Hand-over note: visit to a university walking lab

The group studies gait and whole-body control. They need a battery-powered bipedal humanoid robot that they can push hard and mend themselves. Other labs want the same, so plan for 100 a year.

What they asked for:
- 23 driven axes. The feet must tilt both ways and the legs must steer. Driven fingers and a driven head are not needed.
- Peak torque of 133 N m at the knee and 30 N m at the elbow, from their motion studies.
- Deep squats: the knee folds at least 130°, the toes rise at least 45°.
- It stands on one leg, hands empty, for as long as they like.
- 2 kg in each hand, held at arm's length for short moves.
- Two hours on a charge at a mean 230 W. The battery is changed without tools.
- At most 1,550 mm tall, 520 mm wide with the arms down, 260 mm deep and 45 kg. It has to fit their gantry and travel case.
- It must see the floor from 1 m ahead.
- Dry indoor labs with level floors, up to 25 °C. No cable outside the body.
- It hangs from their gantry by two M8 eye bolts (DIN 580). Either point alone must bear 600 N.
- A stop on its back cuts power to the joints, while the computer keeps logging. The robot may sink when stopped. It travels lying on its back, and that must not press the stop.
- A faulty joint is replaced on site without soldering.

Works cost should stay under €45,000.

On our side: we are a machining and assembly shop for short runs. There is €10,000 for tooling on the whole product, and two fitters will build it.

The designer's answer:

**What the lab's list means in newton metres**

I design for 40 kg, which leaves 5 kg under the limit.
- One-legged stand, legs 113 mm from the middle: 40 × 9.81 × 0.113 = 44 N m at hip roll, held continuously.
- One-legged squat, thigh level, weight over the hip: 392 N × 0.27 m = 106 N m at the knee.
- Weight on the toe tip, 145 mm ahead of the ankle: 57 N m. On the sole's edge, 40 mm out: 16 N m.
- 20 N in the palm, 485 mm from the shoulder: 9.7 N m, plus about 6 for the arm. At the elbow: 20 × 0.291 = 5.8 N m plus the forearm.

**1. Where 23 axes go**

Six in each leg (three hip, one knee, two ankle), five in each arm and one at the waist. The neck and wrists are fixed. The fingers have friction hinges, set by hand.

**2. Two motor sizes for every joint**

A motor fitted to each joint would suit each load better, but multiplies parts and spares. Cost decides for two frames: Ø82 × 64 (nine) and Ø55 × 48 (fourteen, four of them 53 long with a wider nose for the ankles). Gear teeth make the difference between ratings.

Round the hollow shaft, a simple planetary stage gives under 5:1, so a 4.2 N m motor would reach about 20 N m. Strain-wave gears reach the ratio but cost more. I take a compound planetary stage with five stepped planets, hollow for the leads.

| Axis | Ratio | Rated / peak, N m |
|---|---|---|
| Hip pitch, knee | 38 | 41 / 133 |
| Hip roll | 45.8 | 49 / 133 |
| Waist, hip yaw | 22 | 26 / 85 |
| Shoulder pitch, roll | 58 | 15 / 30 |
| Arm yaw, elbow, forearm roll | 38 | 9.6 / 30 |
| Ankle pitch, two drives | 38 | 19 / 60 |
| Ankle roll, the same two | 38 | 12 / 40 |

Knee: 4.2 × 38 × 0.87 = 139 N m, held to 133. Hip roll needs its own ratio, because 41 would not hold 44. Waist, hip yaw and forearm roll carry little static load upright, so speed sets the first two.

**3. Hips that fit side by side**

With level hip pitch drives, each side needs 52 + 64 + 5.5 = 121.5 mm from leg to middle, and the one-legged load rises to 48 N m of 49. I slope the axes by 30°, inner ends up. The legs then stand 226 mm apart.

**4. Forks at the joints that bend**

Hip roll, knee, shoulder roll and elbow could hang from one side of their drives. I close each into a fork with a second bearing, so that two plates carry the limb. This costs a plate and a bearing per joint. Two dowels carry the torque and the screws only clamp. At the knee: 133 / 0.029 m = 4.6 kN on a Ø6 dowel, 162 MPa in shear.

Shoulder pitch has no fork. Its flange reaches back to a second bearing 33 mm from the first, so 30 N m becomes 909 N on each.

**5. Ankles driven from the calf**

Two drives at the ankle would cross in a foot about 80 mm wide, where even the small ones are 48 long. I put them in the calf, with 22 mm cranks and two rods to a stud 23 mm behind the ankle and 15.5 to each side. Moving together the rods pitch the foot, moving against each other they roll it. With the foot level, peak pitch is 2 × 30 / 0.022 × 0.023 = 63 N m, taken as 60. The stud's Ø7.6 neck sees 1,900 N at 6 mm, about 260 MPa, so these pieces are 42CrMo4.

**6. Battery inside the torso**

A pack on the back would stand out by its 104 mm, and the robot would lie on it in transport. So the pack slides in from behind between two side plates and latches itself; thumbs free it. It holds 46.8 V × 10 Ah = 468 Wh.

**7. Leads that come off by plugs**

One lead runs from each drive to the next, mostly through the hollow shafts (10 mm bore large, 7 small), with a plug at each end. A continuous harness has fewer contacts, but would have to be pulled out or cut to change one joint. The cores lie loose and share the twist.

**8. Stopping, lying down, hanging**

Brakes would hold the pose, but add cost and length to the drives. The lab accepts sinking, so there are none. But a robot on its feet can also topple onto someone: two gantry slings from its box, held clear of the head by a spreader bar and hooked on whenever the drives are live, catch it at under 600 N a point. Each has a shock absorber of webbing whose seam tears at 540 N and opens by up to 800 mm. With 50 mm of slack, the larger pack and 2 kg on each hand, 45.5 × 9.81 = 446 N, one sling alone stops the robot in 446 × 50 / (540 − 446) = 237 mm, while its legs fold. A torn webbing is replaced. A deep squat brings the hip from 614 to 268 mm over the ankle, so for it a second loop lets each sling out by 350 mm. The slings then catch too late to keep the robot off people: before the drives go live everyone stands 2 m back, since its raised hands reach 1.74 m from its feet. The stop's two contacts open two switches in the drive rail, and the computer's supply stays on. The button sits 5 mm under a rim in the back cover. The hoist sockets stand 68 mm from the middle, right at the side plates, so the top plate bends little.

**9. Covers without moulds**

There are 46 different nylon pieces, and a mould for each would far exceed €10,000. They are sintered from PA12 and painted, mostly 2.2 mm thick (torso 2.6, head 4).

**Making**
- Drive housings, covers, clamp rings, flanges: 7075, turned, then drilled and reamed. Rotor hubs: C45, turned and broached. Cable tubes: stainless, ground.
- Links, forks, pelvis, torso base, shin, foot: 7075, milled, with inside corners that suit the cutters.
- Other torso plates: 6061, laser-cut and drilled in jigs. Neck, waist ring, cuffs: 6061, turned.
- Ankle cross, cranks, rods, stud: 42CrMo4, turned or milled, with ground ball seats.
- Visor: polycarbonate, drawn hot over a tool. Soles: moulded rubber. Ear rings: printed resin.
- Bought: motors, reducers, bearings, seals, plugs, battery, computer, camera, fans, stop button, slings with their spreader bar, hand straps, plywood board for the travel case.

**Assembly**
1. Build each drive as a closed unit. Press the output bearing onto the bare flange by its inner ring, then into the housing by its outer ring, so no force passes the rollers.
2. Join hip seats, pelvis plates, deck and waist drive.
3. Work outward: link, drive, strap, fork. Drive in the fork's dowels before tightening its screws.
4. Build the ankle aside with its rods, set and lock these, then slide it onto the cranks and cap the balls.
5. Build the torso frame, boards, neck and head; then the arms from the shoulder out.
6. Plug in each lead as its drive goes on. Each limb's covers follow its drives, and the forearm sleeve goes on before the hand. The battery comes last.

For service, the covers unscrew or snap off and a drive leaves whole. At hip roll the strap must first be drawn off two tight dowels. At the waist the leads of the legs and the pelvis sensor run through the drive, so their contacts must first be released from their plugs.

**Check against the brief**
- 23 axes: met.
- Knee 133 and elbow 30 N m: not shown yet. The 139 at the knee and 0.95 × 38 × 0.87 = 31 at the elbow rest on an assumed gear efficiency of 0.87, to be measured before release; if it is lower, the 45.8 and 58 gears fit the same housings. Gear teeth (about 440 MPa at the root) to be tested.
- Knee 148° (130 asked), toes 50° (45 asked): met; deep squats with the slings let out and everyone 2 m back.
- One-legged stand: 41.5 × 9.81 × 0.113 = 46 of 49 N m with the larger pack; the finished robot must be weighed to confirm this and the toe-tip load. At 49 the windings settle near 25 + 34 W × 2 K/W = 93 °C, against the drivers' 100, to be tested.
- 2 kg at arm's length: met for short moves, with the load lying on the palm or hung from the wrist, since the fingers cannot grip. About 16 N m is within the shoulder's peak of 30 but exceeds its rated 15, so not for long holds. A loose load can drop on a foot, so a 20 mm hook-and-loop strap, one for each hand in the box, runs through two slots in the palm and ties it on.
- Two hours: missed. 468 / 230 = 2.03 h on paper, with no reserve for an ageing pack; to be tested. The pack needs half as many cells again, 1.5 × 468 = 702 Wh, in a bay 126 / 2 = 63 mm higher, since the shoulders and the back leave no room beside or behind it. With 13 cells of 70 g, a larger case and a longer frame this costs about 1.5 kg, which brings hip roll to 46 of its 49 N m and the toe-tip load to 59 of the ankle's 60. Still to be worked out are the cells' places in the taller case, the longer side plates, bulkhead and covers, and the runs of the leads past them.
- Size: 1,396 tall, 1,459 with the larger pack (limit 1,550), about 467 wide (520), 231 deep (260): met. Mass: designed for 40 kg, about 41.5 with that pack (45); not shown until the pieces' masses are added up and the robot is weighed.
- Floor view: lens 1.24 m up, or 1.30 over the higher bay, lowest ray 61° down, 0.7 m ahead where 1 m is asked: met.
- Up to 25 °C, no outside cable: the temperature is to be tested as above; cables met.
- Hoist: 600 N on two M3 screws is 60 MPa, where class 8.8 yields at 640; proof pull to be done, and a drop test with a dummy of 45.5 kg, the robot with its loads, caught by one sling alone.
- Stop: met. Lying down: met on a flat surface; soft foam in the case could rise inside the rim to the button, so a 6 mm plywood board from the box goes under the back. Tool-free battery, solder-free joint change: met.
- €45,000 and tooling: not costed. Two motor sizes, no brakes, undriven fingers and printed covers serve them, but pieces, tools and hours must be priced before release.
- 100 a year with two fitters: not shown. It leaves about one fitter's week per robot; the assembly, with its 23 drives, must be timed on the first one.

Weak spots still open:
- Twisting leads need a life test.
- Beyond 15° toes down, the controller narrows ankle roll to 8°; the lab must say whether its gaits need more.
- Only 0.1 mm separates the stators from the reducer pins, which must become shorter.
- Holes in the hip strap lie close together; the 1.1 mm between dowel and screw head must be worked out at 133 N m.
- Shin frame and ankle fork seat on two faces at once; one needs a gap.
- Some printed covers, and the small rear cover, have thin slivers, to be thickened or trimmed off.

The model that follows does not yet have the larger pack. We will not release the robot to you until that is in place, and the slings, the hand straps and the plywood board are in its box.

design.py (build123d, millimetres) builds the pieces and their assembly, and ends with product, the parts list, where each made piece names the folder of its shop programs. Its other words: bodies: what moves as one, the first standing still; joins: how the copies of a body hold; joints: a tree, each at 0 in the pose drawn; stops: copies that meet at the end of a range; loops: pins that close a linkage; couples: gears, screws, belts and cables; cables: drawn only; order: each copy with the way it comes from, and how far; show: about six seconds of the product at work; yearly: how many are made in a year; spec: the ratings, loads, sizes and flows of such a product; drives: what moves each axis; tools: tool points with their payload; balances: it walks, flies, swims or balances. Part 1 of 5:

FILE: design.py
"""Bipedal humanoid with 23 driven axes. It faces -y, and its left side is +x."""

import functools
import math
from bisect import bisect
from collections import defaultdict
from itertools import accumulate
from types import SimpleNamespace

from build123d import *


# ---------------------------------------------------------------- skeleton
HEIGHT = 1396
LEG_X, HIP_Y, HIP_Z = 113, -14, 682  # hip roll centre; the waist axis stands over the same y
PITCH_DROP, PITCH_REACH, PITCH_RISE = 30, 52, 27  # hip pitch axis: its slope, and its output face from the roll axis
KNEE_Z, ANKLE_Z = 412, 68
WAIST_Z = 870  # output face of the waist drive
SHOULDER_X, SHOULDER_Y, SHOULDER_Z = 172, 16, 254  # from the waist's output face
ARM_OUT, ELBOW_BENT = 5.5, 4
UPPER_ARM, ELBOW_AHEAD, FOREARM = 194, 6, 205
EAR_Z = 1302
THIGH_SEAM, ARM_SEAM, FOREARM_SEAM = 123, 85, 99  # below hip roll, shoulder and elbow
KNEE_FOLD, ELBOW_FOLD = 148, 130  # as far as the covers let them fold
WALL, SEAM = 2.2, 0.8  # covers, and the gap between two that turn on each other
VENT, VENT_PITCH = 3, 7  # slots in the rear covers, under and over each large drive

# ---------------------------------------------------------------- skin
# Rows: height, half width, front, back, fullness (2 an ellipse, 5 nearly square)
HEAD = [(-102, 14, -64, -38, 2.2), (-99, 27, -75, -18, 2.2), (-91, 41, -83, 8, 2.2), (-77, 50, -89, 36, 2.3), (-57, 61, -93, 56, 2.4), (-27, 70, -94, 76, 2.4), (3, 72, -94, 84, 2.4),
        (33, 70, -90, 81, 2.4), (58, 62, -80, 70, 2.3), (77, 47, -62, 52, 2.2), (89, 27, -39, 28, 2.1), (HEIGHT - EAR_Z, 9, -16, 7, 2)]
VISOR = [(0, 83.5), (31, 77.5), (52, 58), (60, 24), (59, -12), (52, -50), (39, -78), (21, -89), (0, -91)]  # half of its outline from the front
HEAD_WALL, VISOR_WALL, EAR_D, EAR_X, EAR_Y, EAR_DISC_D, EAR_THICK = 4, 2.4, 86, 71.5, -2, 72, 2
BELLY = [(-32, 65, -60, 60, 2.4), (-22, 75, -64, 63, 3), (-10, 82, -66, 64, 3.4)]
RIBS = [BELLY[-1], (2, 89, -67, 66, 3.5), (45, 101, -69, 74, 3.6), (107, 114, -72, 85, 3.5), (169, 126, -76, 93, 3.3)]
CHEST = [RIBS[-1], (200, 130, -74, 94, 3), (235, 129, -69, 92, 2.9), (266, 127, -61, 86, 2.8), (284, 122, -50, 78, 2.7), (296, 112, -40, 70, 2.5), (304, 86, -34, 66, 2.3), (312, 57, -32, 64, 2.1), (322, 47, -31, 63, 2)]
CHEST_LINE = [(0, 268), (72, 268, 40), (118, 203, 40), (150, 198)]  # half of the blue line from the front
FLANK = ((87, -56, 80), (0.62, -0.77, -0.15))  # the facet down each side of the chest: a point and its normal
TORSO_WALL, LINE_WIDTH, SOCKET_D, SOCKET_X, NECK_D = 2.6, 7, 88, 128, 84
COLLAR = (48, 297, 322)  # the lip round the neck: radius, foot and top
FLANK_PORT, FLANK_SLIT = (106, -10, 67), (125, 7, 163)
PELVIS = [(0, 48, -36, 36, 3), (3, 58, -47, 46, 3), (12, 66, -57, 55, 3.2), (35, 73, -63, 61, 3.4), (65, 75, -65, 63, 3.5), (95, 73, -64, 63, 3.3), (112, 67, -63, 62, 2.8), (130, 60, -60, 60, 2.1)]
PELVIS_NOTCH = [(-56, 134), (-27, 99, 8), (27, 99, 8), (56, 134)]
INLAY_NOTCH, HIP_RIM = (8, 4), (4.5, 1.8)  # wide and high; the rim round each hip: wide and proud
HIP_NECK = [(-8, 44.5, -44.5, 44.5, 2), (1, 44.5, -44.5, 44.5, 2), (18, 43, -52, 43, 2.2), (38, 40.5, -62, 39, 2.6), (56, 37.5, -64, 32, 2.8), (74, 35.5, -60, 21.5, 2.8), (87, 32, -52, 7, 2.6), (95, 20, -38, -12, 2.2)]  # along the pitch axis
HIP_BARREL_R = 47.5
THIGH_TOP = [(-126, 51.5, -51.5, 51.5, 2.1), (-95, 52.5, -52, 52, 2.4), (-60, 52, -51, 51, 3.2), (-25, 51, -49, 49, 4.5), (10, 51, -48, 48, 5), (50, 51, -47, 47, 5)]
CHEEK_R, SHIELD_PROUD = 43, 3
SHIELD = [(41, 44, 40), (41, -48, 50), (-38, -121, 2), (-41, -60, 60), (-41, 44, 40)]  # the raised panel of the left thigh
THIGH = [(-8, 33, -48.5, 12, 2.8), (20, 37, -50.5, 17, 2.8), (52, 41, -54, 21, 3), (102, 47.3, -61.8, 23, 2.7), (120, 49, -63.5, 24.5, 2.7), (136, 50.4, -64.9, 32, 2.3), (150, 51.5, -66, 38, 2.1)]  # from the knee
KNEE_BARREL_R, KNEE_DISC_R, KNEE_HALF = 45, 47.5, 43
TONGUE_END, TONGUE_GROOVE = 4, (1.5, 1)  # the thigh runs out on the knee barrel, with a groove round it: wide and deep
SHIN = [(-354, 26, -24, 33, 2.4, 2.4), (-309, 27.5, -26, 39, 2.8, 2.8), (-269, 30, -32, 40, 2.9, 3.1), (-229, 34, -43.5, 41, 3.1, 3.8), (-189, 38.5, -48, 42.5, 3.1, 5), (-150, 41, -48, 42.5, 3, 4.5),
        (-107, 43, -48, 41.5, 3.1, 3.7), (-62, 43.5, -46, 34, 3.1, 3.1), (-20, 38, -43, 30, 2.6, 2.6)]
CALF_LINE = [(-65, 13.5), (-111, 39.5)]  # the calf falls away along this line, so that the knee folds
SOLE = [(0, 39, -144, 69, 3.4), (5, 39.5, -145, 70, 3.4), (26, 40, -145, 70, 3.4)]
SHOE = [(11, 39, -143, 69, 3.4), (22, 38.5, -141, 68, 3.3), (32, 37, -126, 66, 3), (45, 35, -98, 63, 2.8), (60, 33, -68, 58, 2.7), (80, 29, -36, 50, 2.6)]
FOOT_TAPER, WELT = 0.12, [(-160, 14), (-50, 14), (-12, 23), (90, 23)]
WELT_BAND, ARCH = (3.5, 0.8), [(-72, -1), (-45, 4, 60), (-22, 4, 3), (-19, -1)]  # the band is this high and this proud
SHOE_COLLAR = [(-70, 68), (-44, 68, 16), (0, 42, 5), (38, 54, 12), (90, 50)]
SHOULDER = [(-88, 35, -35, 35, 2.1), (-45, 36, -36, 36, 2.3), (-15, 36.5, -36.5, 36.5, 3), (4, 36, -36.5, 36.5, 3.4)]
SHOULDER_R, SHOULDER_HALF, SHOULDER_DISC_D = 37, 37, 70
BICEPS = [(8, 30, -14, 34, 2.4), (40, 33, -20, 38, 2.5), (75, 34, -27, 40, 2.4), (112, 35, -29, 41, 2.2)]  # from the elbow
ELBOW_BARREL_R, ELBOW_DISC_R, ELBOW_HALF = 31.5, 35, 33
FOREARM_SKIN = [(-202, 24, -24, 24, 2), (-170, 26, -26, 26, 2), (-135, 28.5, -28.5, 28.5, 2), (-99, 30.3, -30.3, 30.3, 2), (-60, 31.5, -31.2, 31.5, 2.15), (-20, 32, -31, 32, 2.3)]
FOREARM_SLOT = (33, 2.4)
PALM = [(-101, 7.5, -35, 35, 6), (-88, 10.5, -35, 35, 4), (-72, 12.5, -33, 33, 3.2), (-59.5, 12.5, -30, 30, 3)]
PALM_FLUTE, PALM_FIN = (5, (10, -97), (15, -74)), (2, -29.5, -27, -48)  # between the knuckles on the back of the hand: width, and its axis from and to; the fin before the wrist: half width, front, back and top
PALM_SLOT = (21.5, 24.5, -88, -67)  # on each side of the palm, for the 20 mm strap that ties a load on: from and to across the hand, foot and top
THUMB_BALL = [(-6, 9, -10, 10, 2), (4, 15, -20, 20, 2.2), (22, 16, -21, 21, 2.2), (40, 12.5, -15, 15, 2.2), (54, 9.5, -10.5, 10.5, 2.2)]  # it lies flat against the wrist link

# ---------------------------------------------------------------- drives
# z = 0 is the output face, and the body lies below it. The socket and the cable slots lie toward +x.
FIT = 0.04  # play of a located or bonded seat
RACE_PRESS, PIN_PRESS, BUSH_PRESS = 0.01, 0.02, 0.04  # interference of a bearing, a dowel and a wrapped bush in their seats
PIN_PLAY, NIP = 0.06, 0.15  # of a dowel in the piece that comes off it; the gap beside a clamped race, so that the screws bear on the race
LEAD = 0.4  # lead-in chamfers
CLEARANCE = {2: 2.4, 2.2: 2.6, 2.5: 2.9, 2.9: 3.3, 3: 3.4, 4: 4.5, 5: 5.5, 6: 6.6, 8: 9}
COARSE = {2: 0.4, 2.5: 0.45, 3: 0.5, 4: 0.7, 5: 0.8, 6: 1, 8: 1.25}
CORNERS, DOWEL_ANGLES = (45, 135, 225, 315), (90, 180, 270)  # an output's screws, and the dowels that carry its torque
LID_M, LID_ANGLES, HUB_LONG = 2, (158, 338), 4  # the screws that keep a drive shut while it is out of its link; the flange's hub in the carrier
GEAR_FLOOR, POST_GAP = 1.5, 0.3  # of the reducer's ring; the carrier's posts end this far under the output face
PLUG_NOSE, CORD_CLAMP, GROOVE_FLOOR = 2.5, 3, 1.2  # of a lead's plug; the metal between a lead and the clamp ring that turns under it


def drive_size(**sizes):
    """A drive's sizes, with the levels that follow from them."""
    s = SimpleNamespace(**sizes)
    s.motor = sizes.get("motor", s)  # the size whose motor, board and rear cover it has
    s.z_race = -s.collar - s.race[2]
    s.z_rib = s.z_race - s.gears
    s.z_mesh = (s.z_race - s.web + s.z_rib + GEAR_FLOOR) / 2  # between the two steps of the planets
    s.relief = 0.5 * (s.gear_d < s.race[1])  # behind the inner race, where the housing's own shoulder takes the outer one
    s.z_stator = s.z_rib - s.rib
    s.z_motor = s.z_stator - s.stator[2]
    s.z_board = s.z_motor - s.posts - s.board
    s.z_lid = s.lid - s.length
    s.ledge_r = s.root_d / 2 + 1.25  # of the rear cover, under the board's inner edge
    s.z_spindle = s.z_motor + 2 * s.ball[2]
    s.bar_end = s.bar_top + s.bar - 1  # the next drive's back, from a fork's axis
    s.bar_mid = (s.bar_top + s.bar_end) / 2
    s.half = (s.length + s.floor + 0.5) / 2  # of the room in a fork
    s.proud = round(max(0, s.idler[2] + 0.8 - s.plate), 1)  # of the bearing on a fork's far side, over its plate
    return s


# cores: a lead's power cores and its CAN pair, which lie side by side; groove: the width of their way; channel: the depth of their way behind a drive
LARGE = drive_size(
    name="Large", d=82, nose_d=82, flats=82, length=64, collar=3, collar_d=55, seal_d=61, race=(50, 66, 8), gears=19, gear_d=66, module=1, web=2, carrier_d=56, sun_d=18, sun_key=(4, 1.5), rib=2, rib_bore=50, pin_pcd=58, pin_d=4,
    stator=(47, 72, 21), magnets=(40, 46), ball=(17, 26, 5), ball_name="6803", posts=2.5, post_r=31, board=1.6, lid=3, root_d=19.5, well_d=16.5, tube=(10, 11), funnel=7,
    hub_d=16, pilot=22, out_pcd=38, out_m=6, out_post=9, out_thread=11.5, dowel=(5, 14), rear_pcd=77, rear_m=3, rear_angles=(45, 90, 135, 225, 270, 315), rear_thread=9.5, key_d=3, key_angles=(67, 112, 247, 292),
    clamp_pcd=74, clamp_angles=range(30, 360, 60), socket=(13, 26, 10), cores=(2.5, 1.8), groove=8.5, channel=4, floor=5.5, floor_r=42.5, plate=5.5, bar=14, bar_d=88, bar_top=54, bar_m=5, bar_y=11.5, bar_pin=(5, 21), bar_half=26, idler=(30, 41, 5))
SMALL = drive_size(
    name="Small", d=55, nose_d=55, flats=55, length=48, collar=3, collar_d=34, seal_d=38, race=(30, 41, 5), gears=14, gear_d=41, module=0.6, web=1.5, carrier_d=35, sun_d=12, sun_key=(3, 1.2), rib=1.5, rib_bore=31, pin_pcd=36, pin_d=2.5,
    stator=(29.8, 46, 15), magnets=(25, 29), ball=(12, 21, 5), ball_name="6801", posts=2.2, post_r=19.5, board=1.2, lid=2.5, root_d=14.5, well_d=12, tube=(7, 8), funnel=4,
    hub_d=12, pilot=14, out_pcd=23, out_m=3, out_post=5, out_thread=8.5, dowel=(3, 12), rear_pcd=50.5, rear_m=2.5, rear_angles=CORNERS, rear_thread=8.5, key_d=2.5, key_angles=(57, 237),
    clamp_pcd=48, clamp_angles=CORNERS, socket=(12, 21, 8), cores=(1.6, 1.6), groove=6, channel=2.5, floor=3.5, floor_r=28.8, plate=5, bar=11, bar_d=57, bar_top=34, bar_m=3, bar_y=7, bar_pin=(3, 12.2), bar_half=15, idler=(25, 32, 4))
CALF = drive_size(**vars(SMALL) | dict(name="Calf", nose_d=67, flats=59.5, length=53, collar_d=40, seal_d=46, race=(30, 55, 10), funnel=9, clamp_pcd=60.5))
NOSE_WALL = 3  # behind that bearing
POST_ANGLES, THERMISTOR_ANGLES = (90, 180, 270), (315, 321)  # a stator's terminals, and the two pins of the thermistor in its winding
# Each reducer is one compound (Wolfrom) stage: five stepped planets between a fixed ring and the ring of the output, case-hardened. The output's threads lie in posts before the planets, so these have
# the whole room: two faces of 6.5 (Small 4.5). At peak torque a tooth carries 930 N (350), with 440 MPa (390) at its root.
# Joint torque is the motor's (Large 1.3 rated, 4.2 peak; Small 0.31 and 0.95 N m) x ratio x 0.87 (0.92 at 22:1, 0.85 over 40:1); the drivers hold the peak down to the figures below.
# Hip roll has the higher ratio, since on one leg it holds 40 kg at 113 mm: 44 N m.
# The windings give 0.25 and 0.085 N m a root watt. At rated torque, hot, they lose 34 and 17 W, and at 2 and 4 K/W they stand at 93 C, under the drivers' 100.
# The speeds are without load: the motors (0.14 and 0.075 V s) then stand against 45 of the battery's 46.8 V. Peak torque holds to seven tenths of them.
RING_TEETH = 60  # of the largest fixed ring


def rating(size, sun, planet, step, rated, peak, speed):
    """From the teeth of the sun and of a planet's two steps; the fixed ring and the output's ring follow from them."""
    fixed, output = sun + 2 * planet, sun + planet + step
    return dict(size=size, ratio=round((1 + fixed / sun) / (1 - fixed * step / (output * planet)), 1), rated=rated, peak=peak, speed=speed)


RATINGS = {"Large": rating(LARGE, 20, 20, 17, rated=41, peak=133, speed=480), "Medium": rating(LARGE, 20, 20, 15, rated=26, peak=85, speed=720), "Hip": rating(LARGE, 22, 18, 16, rated=49, peak=133, speed=390),
           "Small": rating(SMALL, 20, 20, 17, rated=9.6, peak=30, speed=900), "Shoulder": rating(SMALL, 20, 20, 18, rated=15, peak=30, speed=560), "Calf": rating(CALF, 20, 20, 17, rated=9.6, peak=30, speed=900)}

# ---------------------------------------------------------------- links
# A link is bolted to one drive's output by its pad (at x = reach) and cradles the next drive on z.
# Its floor holds that drive's back, and a strap on its top holds the drive's front. strap: outer radius, lug and screws; pins: its dowels; thick: its thickness; band: the floor's width to each side of the pad's axis
THIGH_REACH = HIP_Z - (LARGE.bar_end + LARGE.length) - KNEE_Z
ELBOW_REACH = UPPER_ARM - (SMALL.bar_end + SMALL.length)
SHOULDER_REACH, SHOULDER_FLANGE = 38, 10
SKIRT_BEARING, SKIRT_LONG = (55, 72, 9), 43  # 6811, round the back of the shoulder pitch drive: with the output bearing it carries the arm on a base of 33
SPACER, SPACER_PLAY = (55.2, 59), 0.3  # the ring between the side plate and that bearing's inner race keeps the bearing in its seat: bore and outside, and its end play
HIP_LINK = SimpleNamespace(size=LARGE, reach=PITCH_REACH, offset=PITCH_RISE, pad=7, top=26, thick=6, web=-22, floor_r=44.5, band=(20.5, 16), slot=(39, 27), short=True, mounts=[(34, 54.25)],
                           stem=[(30, -3), (PITCH_REACH, -3), (PITCH_REACH, 57), (27, 57), (2, 44), (2, 30)], pocket=[(-5, 2), (45, 2, 5.5), (45, 51.5, 5.5), (27, 51.5), (27, 65), (-5, 65)],
                           strap=(44.5, [(0, 1), (PITCH_REACH, 1, 2), (PITCH_REACH, 53, 2), (42, 53, 4), (0, 25)], [(48.3, PITCH_RISE + y) for y in (-15.5, -7.5, 7.5, 15.5)]), pins=[(48, PITCH_RISE + y) for y in (-22, 22)])
STRAP_PIN = 4  # the hip strap's two dowels are tight in both pieces, and carry the hip pitch torque with 180 MPa of shear; its screws only clamp
THIGH_LINK = SimpleNamespace(size=LARGE, reach=THIGH_REACH, offset=-HIP_Y, pad=7, top=26, thick=4, web=-22, floor_r=LARGE.floor_r, band=(15, 15), slot=(70, 16), short=False, mounts=[(64, -12), (92, -12)],
                             stem=[(24, -12), (102, -12, 20), (119, -17), (THIGH_REACH, -17), (THIGH_REACH, 45), (115, 45), (32, 38), (16, 30)], pocket=[(20, -6), (103, -6, 8), (120, -11, 8), (THIGH_REACH - 7, -11, 6), (THIGH_REACH - 7, 39, 6), (20, 32.5)],
                             strap=(LARGE.floor_r, [(0, 4), (73, -14, 3), (73, 42.5, 3), (32, 38, 4), (0, 26)], [(68, -9), (68, 38.2)]), pins=[])
SHOULDER_LINK = SimpleNamespace(size=SMALL, reach=SHOULDER_REACH, offset=0, pad=6, top=18, thick=4, web=-13, floor_r=SMALL.floor_r, band=(21, 21), slot=(27, 0), short=True, mounts=[],
                                stem=[(16, -21), (SHOULDER_REACH, -21), (SHOULDER_REACH, 21), (16, 21)], pocket=[(10, -15.5), (32, -15.5, 4.5), (32, 15.5, 4.5), (10, 15.5)],
                                strap=(SMALL.floor_r, [(0, -21), (SHOULDER_REACH, -21, 3), (SHOULDER_REACH, 21, 3), (0, 21)], [(34, -17.3), (34, 17.3)]), pins=[])
ELBOW_LINK = SimpleNamespace(size=SMALL, reach=ELBOW_REACH, offset=-ELBOW_AHEAD, pad=6, top=17, thick=4, web=-13, floor_r=SMALL.floor_r, band=(11, 11), slot=(57, -6), short=False, mounts=[(56, -23), (72, -23)],
                             stem=[(14, -23), (80, -23), (90, -25.5), (ELBOW_REACH, -25.5), (ELBOW_REACH, 13.5), (90, 13.5), (46, 10.8), (14, 10.8)],
                             pocket=[(10, -17.3), (80, -18, 6), (90, -21.5, 6), (ELBOW_REACH - 6, -21.5, 4.5), (ELBOW_REACH - 6, 9.5, 4.5), (88, 9.5, 6), (46, 5.2, 6), (10, 5.2)],
                             strap=(SMALL.floor_r, [(0, -21), (42, -24.5, 3), (42, 13, 3), (0, 0)], [(37, -20.2), (37.5, 7.8)]), pins=[])
# A fork is two plates, one on the output and one on the idler bearing; their necks run along +x.
# Two dowels in each neck carry the torque on, at its peak with 160 to 175 MPa of shear; the screws only clamp.
PIN_SEAT = {3: 5, 4: 8, 5: 8.5, 6: 8.5}  # how deep these dowels are pressed in, by their diameter


def on_crossbar(s):
    """The neck of a fork whose plates sit on a crossbar; the lead's slot runs out at its end."""
    return dict(size=s, neck=s.bar_half, end=s.bar_end, slot_end=s.bar_end + 3, m=s.bar_m, bolts=[(s.bar_mid, way * s.bar_y) for way in (-1, 1)], pin_d=s.bar_pin[0], pins=[(s.bar_mid, way * s.bar_pin[1]) for way in (-1, 1)])


HIP_FORK = SimpleNamespace(**on_crossbar(LARGE), r=36, offset=0, slot=57, capped=False, mounts=[(36, -17), (36, 17)])
KNEE_FORK = SimpleNamespace(size=LARGE, neck=17, end=101, slot_end=56, m=5, bolts=[(x, y) for x in (74, 87) for y in (-9, 9)], pin_d=6, pins=[(66, 0), (95, 0)], r=38, offset=-9, slot=54, capped=True, mounts=[])
SHOULDER_FORK = SimpleNamespace(**on_crossbar(SMALL), r=29, offset=0, slot=39, capped=False, mounts=[(24, -9), (24, 9)])
ELBOW_FORK = SimpleNamespace(**on_crossbar(SMALL), r=29, offset=ELBOW_AHEAD, slot=39, capped=True, mounts=[])
REBATE = (1, 1.8)  # behind a capped plate's rim, where the disc's barb catches

# pelvis, from the middle between the hip roll axes
SEAT_D, PELVIS_PLATE, DECK_Z, DECK = 89, 6, 119, 6
SEAT_BOLTS = [(x, z) for x in (-21, 21) for z in (-59, -48)]
DECK_BOLTS = [(x, y * (SEAT_D + PELVIS_PLATE) / 2) for x in (-14, 14) for y in (-1, 1)]
PELVIS_MOUNTS, PELVIS_TIES = [(-26, 104), (26, 104)], [(-22, 22), (22, 22)]
WAIST_D, WAIST_TOP = 112, 150
# shin, from the knee; ankle, from its cross
ANKLE_DRIVES, ANKLE_FACE, CALF_FLOOR, SHIN_BACK, SHIN_END, LAP = (-131, -191), 17, 4, 8, -290, 28
ANKLE_PITCH, ANKLE_ROLL = (-50, 30), (-25, 25)  # toes up and down
CRANK, CRANK_RISE, CRANK_THICK, CRANK_BOSS = 22, 8, 4.5, 4.5
BALL_BORE, BALL_WIDTH, BALL_D, BALL_RACE = 8, 8, 13, (16, 5)  # spherical plain bearing GE 8 C (ISO 12240-1), in each end of a rod
BALL_SEAT, SEAT_FILLET, CAP_HIGH, CAP_M = BALL_BORE - 0.01, 0.3, 2, 3  # the ground seats of these balls, and the cap that clamps each
POST, POST_HALF, POST_R = (15.5, 23, 2), 7.5, 8.5  # the rods' lower balls, and the post between them
# The stud through the post carries these balls. Its shoulders and the caps continue a ball's sphere down to a neck, so that the race bears on its whole width up to 29 degrees of lean.
# A rod's 1,900 N (peak torque, toes up) bend the neck with 260 MPa and a crank's pin with 150; a step's 850 N with 120 and 70.
STUD_D, STUD_NECK, NECK_FILLET, SPHERE_R = 11, 7.6, 1.5, BALL_D / 2 - 0.02
STUD_PIN = (3, 16)  # the dowel across post and stud takes the rods' thrust along the stud when the foot rolls
ROD_END, ROD_EYE, ROD_SHANK = 27, 20, (14, 8, 7)  # from the ball to the nut; the eye's outside; where the shank begins, its width and its thickness
ROD_D, ROD_THREAD, ROD_SHOWN, ROD_RELIEF, ROD_HOLE = 7, 14, 5.5, (3.8, 2), (2.5, 12)  # shown: the thread outside a rod end; the hole takes a bar while the nuts are locked
PIN_D, BUSH_D, CROSS_R, CHEEK_X, CHEEK_BACK, LUG = 8, 10, 12, 20, (7.5, 4.5, 36), (8.5, 15)
BUSH_LONG, BUSH_FLANGE, END_PLAY = 6.5, (15, 1), 0.1  # flanged wrapped bush 8 x 10 x 7.5 (ISO 3547-1): its length under the flange; the flanges face the cross and take its thrust
CHEEK_IN = CHEEK_X - BUSH_LONG
CROSS_HALF, CROSS_BODY = CHEEK_IN - BUSH_FLANGE[1] - END_PLAY, LUG[0] - BUSH_FLANGE[1] - END_PLAY
LAP_BOLTS = [(x, SHIN_END + z) for x in (-8, 8) for z in (7, 21)]
YOKE_BOLTS = [(x, y) for x in (-7, 7) for y in (-9, 26)]
SHOE_BOLTS = [(-22, -72), (22, -72), (-19, 50), (19, 50)]
FOOT_PLATE = (10, 18)
SHIN_MOUNTS = [(0, -76), (0, -246)]
# torso, from the waist's output face
SIDE_X, SIDE, FRAME_FRONT, FRAME_BACK, FRAME_TOP, BASE, BULKHEAD, REAR_PANEL = 70, 6, -40, 62, 288, 8, 4, 4
SHELVES, SHELF = (22, 154), 6
BATTERY = (136, 104, 125.6)
# The pack has a latch on each flank: an arm from y = 0, whose hook springs into the side plate's window. A thumb frees it with 10 N, and it then bends by 0.6%
LATCH_Z, LATCH_WIDE, LATCH_THICK, LATCH_END, LATCH_CATCH, LATCH_ROOM, THUMB_ROOM, WINDOW_BACK = 106, 20, 4, 74, 2, 6, 16, 46
BASE_BOLTS, SHELF_BOLTS, TOP_BOLTS = (-28, 0, 28), (-26, 26), (-2, 34)
BULKHEAD_BOLTS, PANEL_BOLTS, BACK_MOUNTS, YOKE_MOUNT = (40, 130, 220), (170, 236), (62, 150), 258
CHEST_MOUNTS, YOKE_MOUNTS = [(-83, 62), (83, 62), (-92, 176), (92, 176)], [(-30, 276), (30, 276)]
SKIRT_BOLTS = (45.25, 30, 150, 210, 330)
POWER_BOARD, BUS_BOARD, STANDOFF = (140, 84, 80), (84, 54, 172), 5  # width, height, level
# the boards' wires and plugs, from their middles
PLUGS = {"battery": (7, 36), "leg": (14, -26), "leg CAN": (29, -36), "arm": (36, 29), "arm CAN": (24.5, 36), "link": (56, -8), "stop": (62, 1), "computer": (-53, 28), "fan": (-62.5, 8), "brake": (52, 29),
         "thermal switch": (16, 36), "pelvis sensor": (-42, -37), "bus link": (20, -20), "usb": (0, 21), "pack": (-7, -21), "left ear": (21, 21), "right ear": (12, 21)}
FAN_PLUG_PITCH = 10  # from the first fan's socket to the second's
LEAD_HOLE, NECK_HOLE = 3.6, SHOULDER_Y - 8
GROMMETS = {"Arm": (22, BULKHEAD), "Neck": (16, SIDE)}  # hole and wall, wherever cables pass through a plate
COMPUTER, FAN_AT, STOP_AT = (110, 84, 38), [(-42, 200), (42, 200)], (0, 218)
STOP_D, STOP_HEAD, STOP_WELL = 22, (30, 28), (17, 22, 83)  # its head stands in a dish where fingers can turn it free: floor and rim radius, floor level
STOP_GUARD = (3.5, 99)  # a rim round that dish, 5 over the head, on which the robot lies: wall and top. A collar under it bears on the rear panel
HOIST_X, HOIST_HIGH, HOIST_HOLE = 68, 16, 21  # two sockets for M8 eye bolts (DIN 580); their 36 mm eyes turn 3 clear of the collar
HOIST_NOTCH = (9, 9)  # in a side plate's top, for a socket's nut: half width and depth
RESISTOR_Z, RESISTOR_BOLTS = 157, [(-19.85, -10.7), (19.85, 10.7)]  # 50 W wire-wound resistor in its standard aluminium case
NECK_FLOOR, NECK_TOP, MAST = 4, 368, (60, 10, 486)
# The camera has one lens, and measures depth by the light's time of flight. It stands square to the visor and 1 behind it, where that leans 11 degrees, and a foam ring shuts its own light out of the lens.
# With 100 degrees of view upright it sees the floor from 0.7 m ahead, and the hands at work
CAMERA_AT, CAMERA_TILT, CAMERA_PLATE, CAMERA_BODY, CAMERA_BOLTS = (-50, 370.5), 11, 4, (36, 26, 20), (-12, 12)
LENS, LENS_GASKET = (10, 2.5), (18, 4.5)  # across and high
BRACKET_Z, SPEAKER_Z, HEAD_MOUNTS, HEAD_TIES = 404, 452, [(-23, 384), (23, 384), (-23, 478), (23, 478)], [(-60, -42), (60, -42), (-45, 69), (45, 69)]
EAR_GROOVE, EAR_BOARD, EAR_SOCKET_R, EAR_LAMPS = (60, 83, 3), (60.4, 82.6, 1), 35.5, 24  # under each ear's ring lies a board with its lamps: bore, outside and depth
# forearm and hand, from the cuff's lower face
WRIST_TUBE, CUFF, CUFF_BOLTS = (31, 39), (43, 22, 6), (35, 145)
HAND_BOLTS = (15, 65, 115, 245, 295)
WRIST_Z, WRIST_HALF, WRIST_DISC_D, TANG = -30, 10, 58, (5, 14, -82)
WRIST_BOLTS, PALM_BOLTS = [(0, WRIST_Z + 8), (0, WRIST_Z - 8)], [(-7, -72), (7, -72)]
KNUCKLE_Z, FINGER_PITCH, FINGER_SWING, FINGER_POSE, THUMB_POSE, THUMB_AT = -101, 17, 55, (12, 30), (8, 10), (-27, -38, -62)
FINGER = SimpleNamespace(name="Finger", r=7, wide=15.5, first=26, tip=27)
THUMB = SimpleNamespace(name="Thumb", r=8, wide=17, first=19, tip=24)
TONGUE, FINGER_PIN, PIN_BORE = 5.4, 3, 2.95  # reamed; a pin's knurled end stands in one cheek, and its shank is tight in the tongue, which keeps a finger as it is set


# ---------------------------------------------------------------- sculpting
def section(z, half, front, back, n, behind, taper=0.0, count=32):
    """A closed superellipse at height z, of fullness n in front and behind at the back, narrowing to the back by taper; its seam lies at the middle of the back."""
    bend = lambda v, t: math.copysign(abs(round(v, 12)) ** (2 / (behind if math.cos(t) > 0 else n)), v)
    turns = [k * math.pi / 360 for k in range(721)]
    fine = [(half * bend(math.sin(t), t) * (1 - taper * math.cos(t)), (front + back) / 2 + (back - front) / 2 * bend(math.cos(t), t)) for t in turns]
    run = [0, *accumulate(math.dist(a, b) for a, b in zip(fine, fine[1:]))]
    points = []
    for k in range(count):
        s = run[-1] * k / count
        i = bisect(run, s) - 1
        t = (s - run[i]) / (run[i + 1] - run[i])
        points.append(Vector(*(a + (b - a) * t for a, b in zip(fine[i], fine[i + 1])), z))
    return Wire([Edge.make_spline(points, periodic=True, parameters=list(range(count + 1)))])


def even(rows):
    """Rows at even steps, on curves that pass through the given ones and never overshoot them."""
    steps = [math.hypot(b[0] - a[0], max(abs(v - u) for u, v in zip(a[1:4], b[1:4]))) for a, b in zip(rows, rows[1:])]
    rates = [[(v - u) / h for u, v in zip(a, b)] for a, b, h in zip(rows, rows[1:], steps)]
    slopes = [rates[0], *([2 * p * q / (p + q) if p * q > 0 else 0 for p, q in zip(a, b)] for a, b in zip(rates, rates[1:])), rates[-1]]
    out, count = [], min(2 * len(rows), 20)
    for i in range(count):
        s, k = i * sum(steps) / (count - 1), 0
        while k < len(steps) - 1 and s > steps[k]:
            s, k = s - steps[k], k + 1
        t, h = s / steps[k], steps[k]
        out.append([(1 + 2 * t) * (1 - t) ** 2 * a + t * (1 - t) ** 2 * h * p + t * t * (3 - 2 * t) * b + t * t * (t - 1) * h * q for a, b, p, q in zip(rows[k], rows[k + 1], slopes[k], slopes[k + 1])])
    return out


def hull(rows, inset=0.0, level=False, taper=0.0):
    """The smooth solid through rows, or the one that lies inset inside it. level keeps every row at its height, so that two hulls meet at a crease."""
    rows, out = even(rows), []
    for k, row in enumerate(rows):
        a, b = rows[max(k - 1, 0)], rows[min(k + 1, len(rows) - 1)]
        leans = [math.atan2(way * (b[i] - a[i]), b[0] - a[0]) for i, way in ((1, 1), (2, -1), (3, 1))]
        lift = 0 if level else inset * math.sin(max(leans, key=abs))
        half, front, back = ((inset - lift * math.sin(t)) / math.cos(t) for t in leans)
        out.append(section(row[0] + lift, row[1] - half, row[2] + front, row[3] - back, row[4], row[-1], taper))
    return Solid.make_loft(out)


def block(x0, x1, y0, y1, z0, z1):
    return Solid.make_box(abs(x1 - x0), abs(y1 - y0), abs(z1 - z0), Plane((min(x0, x1), min(y0, y1), min(z0, z1))))


def rod(d, start, end):
    return Solid.make_cylinder(d / 2, (Vector(end) - Vector(start)).length, Plane(start, z_dir=Vector(end) - Vector(start)))


def rod_x(d, x0, x1, y=0, z=0):
    return rod(d, (x0, y, z), (x1, y, z))


def rod_y(d, y0, y1, x=0, z=0):
    return rod(d, (x, y0, z), (x, y1, z))


def rod_z(d, z0, z1, x=0, y=0):
    return rod(d, (x, y, z0), (x, y, z1))


def outline(corners):
    """A flat face through corners (u, v) or (u, v, radius)."""
    face = Face(Wire.make_polygon([c[:2] for c in corners]))
    face = face if face.normal_at().Z > 0 else -face
    for radius in sorted({c[2] for c in corners if len(c) > 2}):
        face = face.fillet_2d(radius, [v for v in face.vertices() if any(c[2:] == (radius,) and math.dist(c[:2], (v.X, v.Y)) < 1e-6 for c in corners)])
    return face


def with_disc(corners, r, blend):
    """A disc about the origin and an outline that runs out of it, blended where they meet."""
    face = (Face(Wire.make_circle(r, Plane(origin=(0, 0, 0), x_dir=(-1, 0, 0), z_dir=(0, 0, 1)))) + outline(corners)).face()
    return face.fillet_2d(blend, [v for v in face.vertices() if abs(v.Y) > 1e-4 and abs(math.hypot(v.X, v.Y) - r) < 1e-4])


def blob(half, grow=0.0):
    """A smooth flat face, symmetric about v, through the points of its right half, from the top down; grow moves its edge outward."""
    level = [Vector(1, 0), Vector(-1, 0)]
    edge = Edge.make_spline([Vector(p) for p in half], level, scale=False)
    side = Edge.make_spline([edge.position_at(k / 20) + Vector(0, 0, grow).cross(edge.tangent_at(k / 20)) for k in range(21)], level, scale=False)
    return Face(Wire([side, side.mirror(Plane.YZ)]))


def along_x(face, x0, x1):
    """A face drawn in y and z, drawn out from x0 to x1."""
    return Solid.extrude(Plane.YZ.offset(x0) * face, (x1 - x0, 0, 0))


def along_y(face, y0, y1):
    """A face drawn in x and z, drawn out from y0 to y1."""
    return Solid.extrude(Plane.XZ.offset(-y0) * face, (0, y1 - y0, 0))


def along_z(face, z0, z1):
    return Solid.extrude(Plane.XY.offset(z0) * face, (0, 0, z1 - z0))


def turned(profile, plane=Plane.XY):
    """The solid of revolution through corners (radius, height) or (radius, height, edge radius)."""
    return plane * Solid.revolve(Plane.XZ * outline(profile), 360, Axis.Z)


def cut(*shapes):
    add(list(shapes), mode=Mode.SUBTRACT)


def keep(shape):
    add(shape, mode=Mode.INTERSECT)


def polar(radius, *angles):
    return [(radius * math.cos(math.radians(a)), radius * math.sin(math.radians(a))) for a in angles]


def frame(origin, x, z):
    return Plane(origin, x_dir=x, z_dir=z).location


def mirrored(shape, side):
    """The shape for the left side (1), or its mirror image for the right (-1)."""
    return shape if side > 0 else shape.mirror(Plane.YZ)


def facing(point, way):
    """The place of a screw whose head bears at point and looks along way."""
    return Plane(point, z_dir=way).location


def unit(place, way=(0, 0, 1)):
    return [round(v, 6) for v in (place * Pos(way)).position - place.position]


def spot(place, point=(0, 0, 0)):
    return [round(v, 3) for v in (place * Pos(point)).position]


def ring(bore, outside, z0, z1, *broken):
    """broken: the corners that are chamfered, counted from the bore's lower one outward."""
    return turned(eased([(bore / 2, z0), (outside / 2, z0), (outside / 2, z1), (bore / 2, z1)], *broken, by=0.25))


def eased(profile, *corners, by=LEAD):
    """A turning profile with the corners of these numbers chamfered."""
    out = []
    for k, p in enumerate(profile):
        near = (profile[k - 1], profile[(k + 1) % len(profile)])
        out += [tuple(round(a + (b - a) * by / math.dist(p, q), 4) for a, b in zip(p, q)) for q in near] if k in corners else [p]
    return out


def through(places, m, depth, sunk=False):
    """Clearance holes under screw heads; a countersink takes the ISO 10642 head."""
    r, head = CLEARANCE[m] / 2, 1.12 * m
    hole = turned([(0, 0), *([(head, 0), (r, r - head)] if sunk else [(r, 0)]), (r, -depth), (0, -depth)])
    return [place * hole for place in places]


def tapped(places, m, start, depth, blind=True):
    """Threads that begin start under the screws' heads; a blind one is drilled four pitches deeper."""
    core, end = (m - COARSE[m]) / 2, -start - depth
    below = [(core, end), (core, end - 4 * COARSE[m]), (0, end - 4 * COARSE[m])] if blind else [(0, end)]
    hole = turned([(0, -start), (m / 2, -start), (m / 2, end), *below])
    return [place * hole for place in places]


def piloted(places, d, start, depth):
    """Pilot holes for thread-forming screws in nylon."""
    return [place * rod_z(round(0.8 * d, 1), -start + 0.01, -start - depth) for place in places]


def slot(width, start, end, z0, z1):
    """A round-ended slot between two points of the XY plane."""
    (ax, ay), (bx, by) = start, end
    long = math.dist(start, end)
    r = width / 2
    wire = Wire([Edge.make_line((0, -r), (long, -r)), Edge.make_three_point_arc((long, -r), (long + r, 0), (long, r)), Edge.make_line((long, r), (0, r)), Edge.make_three_point_arc((0, r), (-r, 0), (0, -r))])
    return Pos(ax, ay) * Rot(0, 0, math.degrees(math.atan2(by - ay, bx - ax))) * along_z(Face(wire), z0, z1)


def both(half):
    """Corners from their right half, listed from the bottom up."""
    return half + [(-c[0], *c[1:]) for c in half[::-1] if c[0]]


# ---------------------------------------------------------------- the drives' own pieces
def output_screws(s, thick):
    return [Pos(x, y, thick) for x, y in polar(s.out_pcd / 2, *CORNERS)]


def rear_screws(s, thick):
    return [facing((x, y, -s.length - thick), (0, 0, -1)) for x, y in polar(s.rear_pcd / 2, *s.rear_angles)]


def clamp_screws(s):
    return [Pos(x, y, -0.5) for x, y in polar(s.clamp_pcd / 2, *s.clamp_angles)]


def lid_screws(s):
    return [facing((x, y, -s.length), (0, 0, -1)) for x, y in polar(s.d / 2 - 2.75, *LID_ANGLES)]


def keys_at(s):
    """The dowels that take a housing's torque through the rear cover into what carries it."""
    return polar(s.rear_pcd / 2, *s.key_angles)


def dowel_holes(s, play, z0, z1):
    return [rod_z(s.dowel[0] + play, z0, z1, *p) for p in polar(s.out_pcd / 2, *DOWEL_ANGLES)]


def key_holes(s, play, z0, z1):
    return [rod_z(s.key_d + play, z0, z1, *p) for p in keys_at(s)]


def output_holes(s, thick, sunk=False):
    """What a piece needs to sit on a drive's output: pilot bore, dowel holes and screw holes."""
    r = (s.pilot + FIT) / 2
    return [turned([(0, 0), (r + LEAD, 0), (r, LEAD), (r, thick), (0, thick)]), *dowel_holes(s, PIN_PLAY, 0, thick + 3), *through(output_screws(s, thick), s.out_m, thick, sunk)]


def rear_holes(s, thick):
    """What a piece needs to carry a drive by its back: screw holes and dowel holes."""
    return [*through(rear_screws(s, thick), s.rear_m, thick, True), *key_holes(s, PIN_PLAY, -s.length, -s.length - thick)]


def housing_profile(s):
    r, seat, gear, rib, motor, face = s.d / 2, (s.race[1] - RACE_PRESS) / 2, (s.gear_d - RACE_PRESS) / 2, s.rib_bore / 2, (s.stator[1] + FIT) / 2, -s.collar - 0.5
    shoulder = [(gear, s.z_race - s.relief), (s.seal_d / 2, s.z_race - s.relief), (s.seal_d / 2, s.z_race), (seat, s.z_race)] * (s is CALF)
    nose = [(s.nose_d / 2, s.z_race - NOSE_WALL), (r, s.z_race - NOSE_WALL)] * (s is CALF)
    return eased([(seat, face), (s.nose_d / 2, face), *nose, (r, s.z_lid), (motor, s.z_lid), (motor, s.z_stator), (rib, s.z_stator), (rib, s.z_rib), (gear, s.z_rib), *shoulder], 0, 1, 2 + len(nose), 3 + len(nose))


def nose_flats(s):
    """Where the two calf drives lie against each other."""
    if s.flats < s.nose_d:
        keep(block(-s.flats / 2, s.flats / 2, -s.nose_d, s.nose_d, -s.length, 0))


def make_housing(s):
    with BuildPart() as part:
        add(turned(housing_profile(s)))
        nose_flats(s)
        cut(*tapped(clamp_screws(s), s.rear_m, s.collar, 6.5), *tapped(rear_screws(s, 0), s.rear_m, s.lid, s.rear_thread), *tapped(lid_screws(s), LID_M, s.lid, 4))
        cut(*[rod_z(s.pin_d + PIN_PLAY, s.z_rib, s.z_stator, *p) for p in polar(s.pin_pcd / 2, *CORNERS)], *key_holes(s, PIN_PLAY, s.z_lid, s.z_lid + 6))
    return part.part

def rear_cover_profile(s):
    back, spigot, root, spindle, bore = -s.length, s.stator[1] / 2, s.root_d / 2, s.ball[0] / 2, s.tube[1] / 2 + 0.5
    return eased([(s.well_d / 2, back), (s.d / 2, back), (s.d / 2, s.z_lid), (spigot, s.z_lid), (spigot, s.z_lid + 0.8), (s.ledge_r, s.z_lid + 0.8), (s.ledge_r, s.z_board), (root, s.z_board),
                  (root, s.z_motor), (spindle, s.z_motor), (spindle, s.z_spindle), (bore, s.z_spindle), (bore, s.z_motor - 1.5), (s.well_d / 2, s.z_motor - 1.5)], 0, 1, 4, 10, by=0.3)


def make_rear_cover(s):
    """Closes the drive, carries the rotor on its hollow spindle and holds the board against the stator's posts. Its window holds the plugs, so that no pull or twist reaches the solder."""
    wide, end = s.socket[2] / 2 + 0.5, s.socket[1] + 1.7
    with BuildPart() as part:
        add(turned(rear_cover_profile(s)))
        cut(along_z(outline([(0, -wide, 2), (end, -wide, 2), (end, wide, 2), (0, wide, 2)]), -s.length, s.z_lid + 1.3))
        cut(*through(rear_screws(s, 0), s.rear_m, s.lid), *through(lid_screws(s), LID_M, s.lid, True), *key_holes(s, -PIN_PRESS, -s.length, s.z_lid))
    return part.part


def clamp_ring_profile(s):
    r, bore, seat = s.nose_d / 2, s.seal_d / 2, (s.race[1] + FIT) / 2
    return eased([(bore, -0.5), (r, -0.5), (r, NIP - s.collar - 0.5), (seat, NIP - s.collar - 0.5), (seat, -s.collar), (bore, -s.collar)], 0, 1, by=0.3)


def make_clamp_ring(s):
    with BuildPart() as part:
        add(turned(clamp_ring_profile(s)))
        nose_flats(s)
        cut(*through(clamp_screws(s), s.rear_m, s.collar, True))
    return part.part


def output_flange_profile(s):
    """The seat is shorter than the race, so that the carrier clamps the race; the cable tube is pressed into the hub from the back with retaining compound, up to a lip."""
    pilot, collar, seat, hub, tube, lip = s.pilot / 2, s.collar_d / 2, (s.race[0] + RACE_PRESS) / 2, s.hub_d / 2, (s.tube[1] - PIN_PRESS) / 2, tube_ends(s)[1]
    back, end = s.z_race + NIP, s.z_race - HUB_LONG
    return eased([(pilot - 1.5, 2), (pilot, 2), (pilot, 0), (collar, 0), (collar, -s.collar), (seat, -s.collar), (seat, back), (hub, back), (hub, end), (tube, end), (tube, lip), (s.tube[0] / 2, lip),
                  (s.tube[0] / 2, -s.funnel), (pilot - 1.5, -s.funnel)], 1, 3, 6, 8, 9)


def make_output_flange(s):
    with BuildPart() as part:
        add(turned(output_flange_profile(s)))
        cut(*[rod_z(s.out_post, 0, s.z_race, *p) for p in polar(s.out_pcd / 2, *CORNERS)], *dowel_holes(s, -PIN_PRESS, 0, s.z_race))
    return part.part


def rotor_hub_profile(s):
    sun, r, seat, top = (s.sun_d + FIT) / 2, s.magnets[0] / 2, (s.ball[1] - RACE_PRESS) / 2, s.z_stator + 0.5
    return eased([(sun, top), (r, top), (r, s.z_motor), (seat, s.z_motor), (seat, s.z_spindle), (seat - 1, s.z_spindle), (seat - 1, s.z_spindle + 0.5), (sun, s.z_spindle + 0.5)], 0, 1, 3, by=0.3)


def keyway(s):
    """For the sun gear's key: its width, and how far it reaches from the axis."""
    return s.sun_key[0], s.sun_d / 2 + s.sun_key[1] + 0.3


def make_rotor_hub(s):
    wide, reach = keyway(s)
    with BuildPart() as part:
        add(turned(rotor_hub_profile(s)))
        cut(block(0, reach, -wide / 2, wide / 2, s.z_motor, s.z_rib))
    return part.part


def tube_ends(s):
    return s.z_motor - 4, -s.funnel - 0.5


def make_cable_tube(s):
    """Turns with the output, shields the cable and carries the output encoder's ring to the board."""
    with BuildPart() as part:
        add(ring(*s.tube, *tube_ends(s)))
    return part.part


def board_radii(s):
    return s.root_d / 2 + 0.5, s.stator[1] / 2 - 0.3


def socket_pins(s):
    """The socket's two power pins, plus first, and their hole."""
    near, far, wide = s.socket
    return [((near + far) / 2 + 1.6, side * wide / 4) for side in (1, -1)], 1.8 if s is LARGE else 1.3


def make_driver_board(s):
    pins, hole = socket_pins(s)
    with BuildPart() as part:
        add(ring(*(2 * r for r in board_radii(s)), 0, s.board))
        cut(*[rod_z(1.3, 0, s.board, *p) for p in polar(s.post_r, *POST_ANGLES)], *[rod_z(hole, 0, s.board, *p) for p in pins])
        cut(*[rod_z(0.8, 0, s.board, *p) for p in polar(s.post_r, *THERMISTOR_ANGLES)])
    return part.part


def make_ring(bore, outside, z0, z1, *broken):
    """A bought ring: a race, a seal, a magnet, a bush."""
    with BuildPart() as part:
        add(ring(bore, outside, z0, z1, *broken))
    return part.part


def make_race(sizes, inner, z0=0.0):
    bore, outside, width = sizes
    middle = (bore + outside) / 2 if bore >= 25 else bore + 0.32 * (outside - bore)
    return make_ring(*((bore, middle) if inner else (middle + 0.4, outside)), z0, z0 + width, *((0, 3) if inner else (1, 2)))


def make_ball_race(sizes, inner):
    bore, outside, width = sizes
    pitch, ball = (bore + outside) / 4, (outside - bore) / 8
    with BuildPart() as part:
        add(make_race(sizes, inner))
        add(Pos(0, 0, width / 2) * Solid.make_torus(pitch, ball if inner else ball + 0.05), mode=Mode.ADD if inner else Mode.SUBTRACT)
    return part.part


def make_stator(s):
    """Potted, with three terminal posts and the thermistor's two pins, which are soldered into the board."""
    with BuildPart() as part:
        add(ring(*s.stator[:2], s.z_motor, s.z_stator, 1, 2))
        for p in polar(s.post_r, *POST_ANGLES):
            add([rod_z(3, s.z_motor, s.z_motor - s.posts, *p), rod_z(1.2, s.z_motor, s.z_board - 0.8, *p)])
        add([rod_z(0.6, s.z_motor, s.z_board - 0.8, *p) for p in polar(s.post_r, *THERMISTOR_ANGLES)])
    return part.part


def make_magnet_ring(s):
    return make_ring(s.magnets[0] + FIT, s.magnets[1], s.z_motor + 1, s.z_stator - 1)


def rotor_track(s):
    """The bore and the outside of the rotor's encoder ring."""
    return s.ball[1] + 0.8, min(s.magnets[0], s.ball[1] + 8)


def make_rotor_encoder_ring(s):
    return make_ring(*rotor_track(s), s.z_motor - 0.8, s.z_motor)


def make_output_encoder_ring(s):
    """A magnet in an acetal sheath. Its rim runs in the rear cover and steadies the tube's far end; its round mouth keeps the cable off the tube's edge."""
    bore, seat, r, end = s.tube[0] / 2, (s.tube[1] + FIT) / 2, s.well_d / 2 - 0.1, tube_ends(s)[0]
    with BuildPart() as part:
        add(turned([(bore, end - 2, 1.2), (r, end - 2), (r, end + 2), (seat, end + 2), (seat, end), (bore, end)]))
    return part.part


def make_lip_seal(s):
    """As sold: tight in the clamp ring, with its lip inside the collar on which it runs."""
    return make_ring(s.collar_d - 0.4, s.seal_d + 0.2, 0.3 - s.collar, -0.7)


def make_cable_grommet(s):
    """Covers the flange's lip, where the lead bends out of the tube."""
    bore, r, top = s.tube[0] / 2, s.pilot / 2 - 1.3, 1.5 - s.funnel
    with BuildPart() as part:
        add(turned([(bore, -s.funnel), (r, -s.funnel), (r, top), (bore, top, 1.2)]))
    return part.part


def ring_tips(s):
    return (RING_TEETH - 2) * s.module


def make_reducer_ring(s):
    """The fixed ring on its floor; a sleeve runs on round the output's ring."""
    r, floor, top = (s.gear_d - FIT) / 2, s.z_rib + GEAR_FLOOR, s.z_race - s.relief
    with BuildPart() as part:
        add(turned(eased([(s.sun_d / 2 + 0.3, s.z_rib), (r, s.z_rib), (r, top), (r - 1, top), (r - 1, s.z_mesh), (ring_tips(s) / 2, s.z_mesh), (ring_tips(s) / 2, floor), (s.sun_d / 2 + 0.3, floor)], 1, 2, by=0.25)))
        add([rod_z(s.pin_d, s.z_rib, s.z_stator + 0.1, *p) for p in polar(s.pin_pcd / 2, *CORNERS)])
    return part.part


def make_reducer_carrier(s):
    """The output's ring with its web, and the planets in their cage. Four tapped posts stand up through the output flange, and drive it."""
    bore, hub, step, foot = s.tube[1] / 2 + 0.3, (s.hub_d + FIT) / 2, s.z_race - 6, s.z_rib + GEAR_FLOOR + 0.2
    shoulder, drum, planets = s.carrier_d / 2 - 0.4, s.gear_d / 2 - 1.2, ring_tips(s) / 2 - 0.2
    with BuildPart() as part:
        add(turned([(bore, s.z_race - HUB_LONG - 0.3), (hub, s.z_race - HUB_LONG - 0.3), (hub, s.z_race), (shoulder, s.z_race), (shoulder, s.z_race - 1), (drum, s.z_race - 1), (drum, s.z_mesh + 0.2),
                    (planets, s.z_mesh + 0.2), (planets, foot), (s.sun_d / 2 + 0.3, foot), (s.sun_d / 2 + 0.3, step), (bore, step)]))
        for p in polar(s.out_pcd / 2, *CORNERS):
            add(Pos(p) * turned(eased([(0, s.z_race), ((s.out_post - FIT) / 2, s.z_race), ((s.out_post - FIT) / 2, -POST_GAP), (0, -POST_GAP)], 2, by=0.3)))
            cut(rod_z(s.out_m, 0, -s.out_thread, *p))
    return part.part


def make_reducer_sun(s):
    half, r = (s.sun_key[0] - FIT) / 2, s.sun_d / 2
    with BuildPart() as part:
        add([ring(s.tube[1] + 0.6, s.sun_d, s.z_spindle + 0.5, s.z_race - 6.3), block(r - 1, r + s.sun_key[1], -half, half, s.z_spindle + 1.5, s.z_stator)])
    return part.part


def plug_places(s):
    """The socket's two mouths: the outer one for the lead that comes in, the inner one for the lead that goes on through the tube."""
    near, far, _ = s.socket
    return Pos(far - (far - near) / 4, 0, s.z_lid), Pos(near + (far - near) / 4, 0, s.z_lid) * Rot(0, 0, 180)


def plug_long(s):
    return (s.socket[1] - s.socket[0]) / 2 - 0.2


def plug_nose(s):
    half, wide = plug_long(s) / 2 - 0.6, s.socket[2] / 2 - 1
    return along_z(outline([(-half, -wide), (half, -wide), (half, wide - 1), (half - 1, wide), (-half, wide)]), 0, PLUG_NOSE)


def make_drive_socket(s):
    """Bars join its two keyed mouths, so the board carries this drive's current alone."""
    near, far, wide = s.socket
    with BuildPart() as part:
        add(block(near, far, -wide / 2, wide / 2, s.z_board, s.z_lid))
        cut(*[place * plug_nose(s) for place in plug_places(s)])
    return part.part


def plug_back(s):
    return 0.2 - s.lid - s.channel


def make_plug(s, kind):
    """Its cord clamp grips the cores by their insulation: toward +x on an angle plug, toward -z on a straight one. An end plug has none."""
    half, wide, back = plug_long(s) / 2, s.socket[2] / 2 + 0.4, plug_back(s)
    with BuildPart() as part:
        add([plug_nose(s), block(-half, half, -wide, wide, back, 0)])
        if kind == "angle":
            add(block(half, half + CORD_CLAMP, 1 - wide, wide - 1, back, -s.lid - 0.1))
        if kind == "straight":
            add(block(0.5 - half, half - 0.5, 1 - wide, wide - 1, back - CORD_CLAMP, back))
    return part.part


# ---------------------------------------------------------------- standard parts
def make_screw(kind, m, length):
    """ISO4762, ISO7380, ISO10642 or TAPPING; the origin lies where the head bears."""
    r = m / 2
    shank = [(0, -length), (r * 0.76, -length), (r, -length + 0.12 * m)]
    head = {2.5: 4.5, 3: 5.5, 4: 7, 5: 8.5, 6: 10}.get(m, 1.9 * m) / 2
    dome = {2.5: 4.7, 6: 10.5}.get(m, 1.9 * m) / 2
    profile, top, deep = {
        "ISO4762": (shank + [(r, 0), (head, 0), (head, m), (0, m)], m, 0.55 * m),
        "ISO7380": (shank + [(r, 0), (dome, 0), (dome, 0.12 * m), (0.45 * m, 0.55 * m), (0, 0.55 * m)], 0.55 * m, 0.35 * m),
        "ISO10642": (shank + [(r, -0.62 * m), (1.12 * m, 0), (0, 0)], 0, 0.4 * m),
        "TAPPING": ([(0, -length), (0.1 * m, -length), (r, -length + 0.8 * m), (r, 0), (0.95 * m, 0), (0.95 * m, 0.48 * m), (0.62 * m, 0.83 * m), (0, 0.83 * m)], 0.83 * m, 0.4 * m)}[kind]
    with BuildPart() as part:
        add(turned(profile))
        with BuildSketch(Plane.XY.offset(top)):
            RegularPolygon((0.46 if kind == "ISO4762" else 0.36) * m, 6)
        extrude(amount=-deep, mode=Mode.SUBTRACT)
    return part.part


def make_dowel(d, length):
    with BuildPart() as part:
        add(turned(eased([(0, 0), (d / 2, 0), (d / 2, length), (0, length)], 1, 2, by=d / 10)))
    return part.part


def make_grommet(hole, wall):
    """A push-in rubber bush; its flange bears on z = 0."""
    r = hole / 2
    with BuildPart() as part:
        add(turned([(r - 1.5, -wall), (r + 0.2, -wall), (r + 0.2, 0), (r + 1.8, 0), (r + 1.8, 1.2, 0.5), (r - 1.5, 1.2, 0.8)]))
    return part.part


def make_nut(m, flats, high):
    with BuildPart() as part:
        with BuildSketch():
            RegularPolygon(flats / 2, 6, major_radius=False)
        extrude(amount=high)
        cut(rod_z(m, 0, high))
    return part.part


# ---------------------------------------------------------------- links and forks
def pad_place(link):
    """The output face on which a link is bolted, in the link's frame."""
    return frame((link.reach, link.offset, 0), (0, 0, -1), (-1, 0, 0))


def cradle_place(link):
    """The drive that a link cradles, with its socket toward the pad."""
    return Pos(0, 0, link.size.half) * Rot(0, 0, round(math.degrees(math.atan2(*link.slot[::-1]))))


def make_link(link):
    s = link.size
    back, outer, step_z = s.half - s.length, 0.5 - s.half, -link.top - 1
    spigot, seat, end = s.idler[0] / 2, s.proud - s.half, s.proud - s.half - s.idler[2]
    # under the stem only a band runs on to the pad, so that the link lies inside its round cover
    low, high = link.offset - link.band[0], link.offset + link.band[1]
    floor = with_disc([(0, low), (link.reach, low), (link.reach, high), (0, high)], link.floor_r, s.socket[2] / 2 + 1.5)
    with BuildPart() as part:
        add(along_z(outline(link.stem), step_z, link.top))
        add([along_z(floor, outer, back), along_z((floor & outline(link.stem)).face(), back, step_z)])
        cut(rod_z(s.d + 0.1, back, link.top), along_z(outline(link.pocket), link.web, link.top))
        add(turned(eased([(0, outer), (spigot + 1, outer), (spigot + 1, seat), (spigot, seat), (spigot, end), (0, end)], 4)))
        cut(cradle_place(link) * slot(s.socket[2] + 1, (0, 0), (math.hypot(*link.slot), 0), -s.length - s.channel, link.web - s.half))  # the leads' channel, closed toward the idler plate
        cut(*[cradle_place(link) * hole for hole in rear_holes(s, s.floor)], *[pad_place(link) * hole for hole in output_holes(s, link.pad)], *tapped(strap_screws(link), 3, link.thick, 7))
        if link.pins:
            cut(*pin_seats(STRAP_PIN, [Pos(*p, link.top) for p in link.pins]))
        if link.short:  # the lead turns inside the pad, and the fairing's screw may come from either side
            cut(pad_place(link) * slot(s.groove, (0, 0), (s.half + 4, 0), 0, link.pad + 5))
            cut(*tapped([facing((x, y, way * (link.top + (way < 0))), (0, 0, way)) for x, y in link.mounts for way in (-1, 1)], 3, 0, 8))
        else:
            cut(*tapped([facing((x, y, 0), (0, -1, 0)) for x, y in link.mounts], 3, 0, 6.5, False))
    return part.part


def strap_screws(link):
    return [Pos(x, y, link.top + link.thick) for x, y in link.strap[2]]


def make_strap(link):
    """Rings the drive's front and ties it to the link, so that the link's thin floor takes little bending."""
    (r, lug, _), bore, top = link.strap, link.size.d / 2 + 0.05, link.top + link.thick
    with BuildPart() as part:
        add(along_z(with_disc(lug, r, 3.5), link.top, top))
        cut(turned([(0, link.top), (bore + LEAD, link.top), (bore, link.top + LEAD), (bore, top), (0, top)]), *through(strap_screws(link), 3, link.thick, True), *[rod_z(STRAP_PIN - PIN_PRESS, link.top, top, *p) for p in link.pins])
    return part.part


def neck_angle(fork):
    return round(math.degrees(math.atan2(fork.offset, fork.slot)))


def fork_bolts(fork, way):
    return [Pos(x, way * fork.offset + y, fork.size.plate) for x, y in fork.bolts]


def fork_pins(fork, way):
    """On the plate's inner face."""
    return [Pos(x, way * fork.offset + y) for x, y in fork.pins]


def pin_seats(d, places):
    """Reamed for dowels, and a little deeper than these are pressed."""
    return [place * rod_z(d - PIN_PRESS, 0, -PIN_SEAT[d] - 1) for place in places]
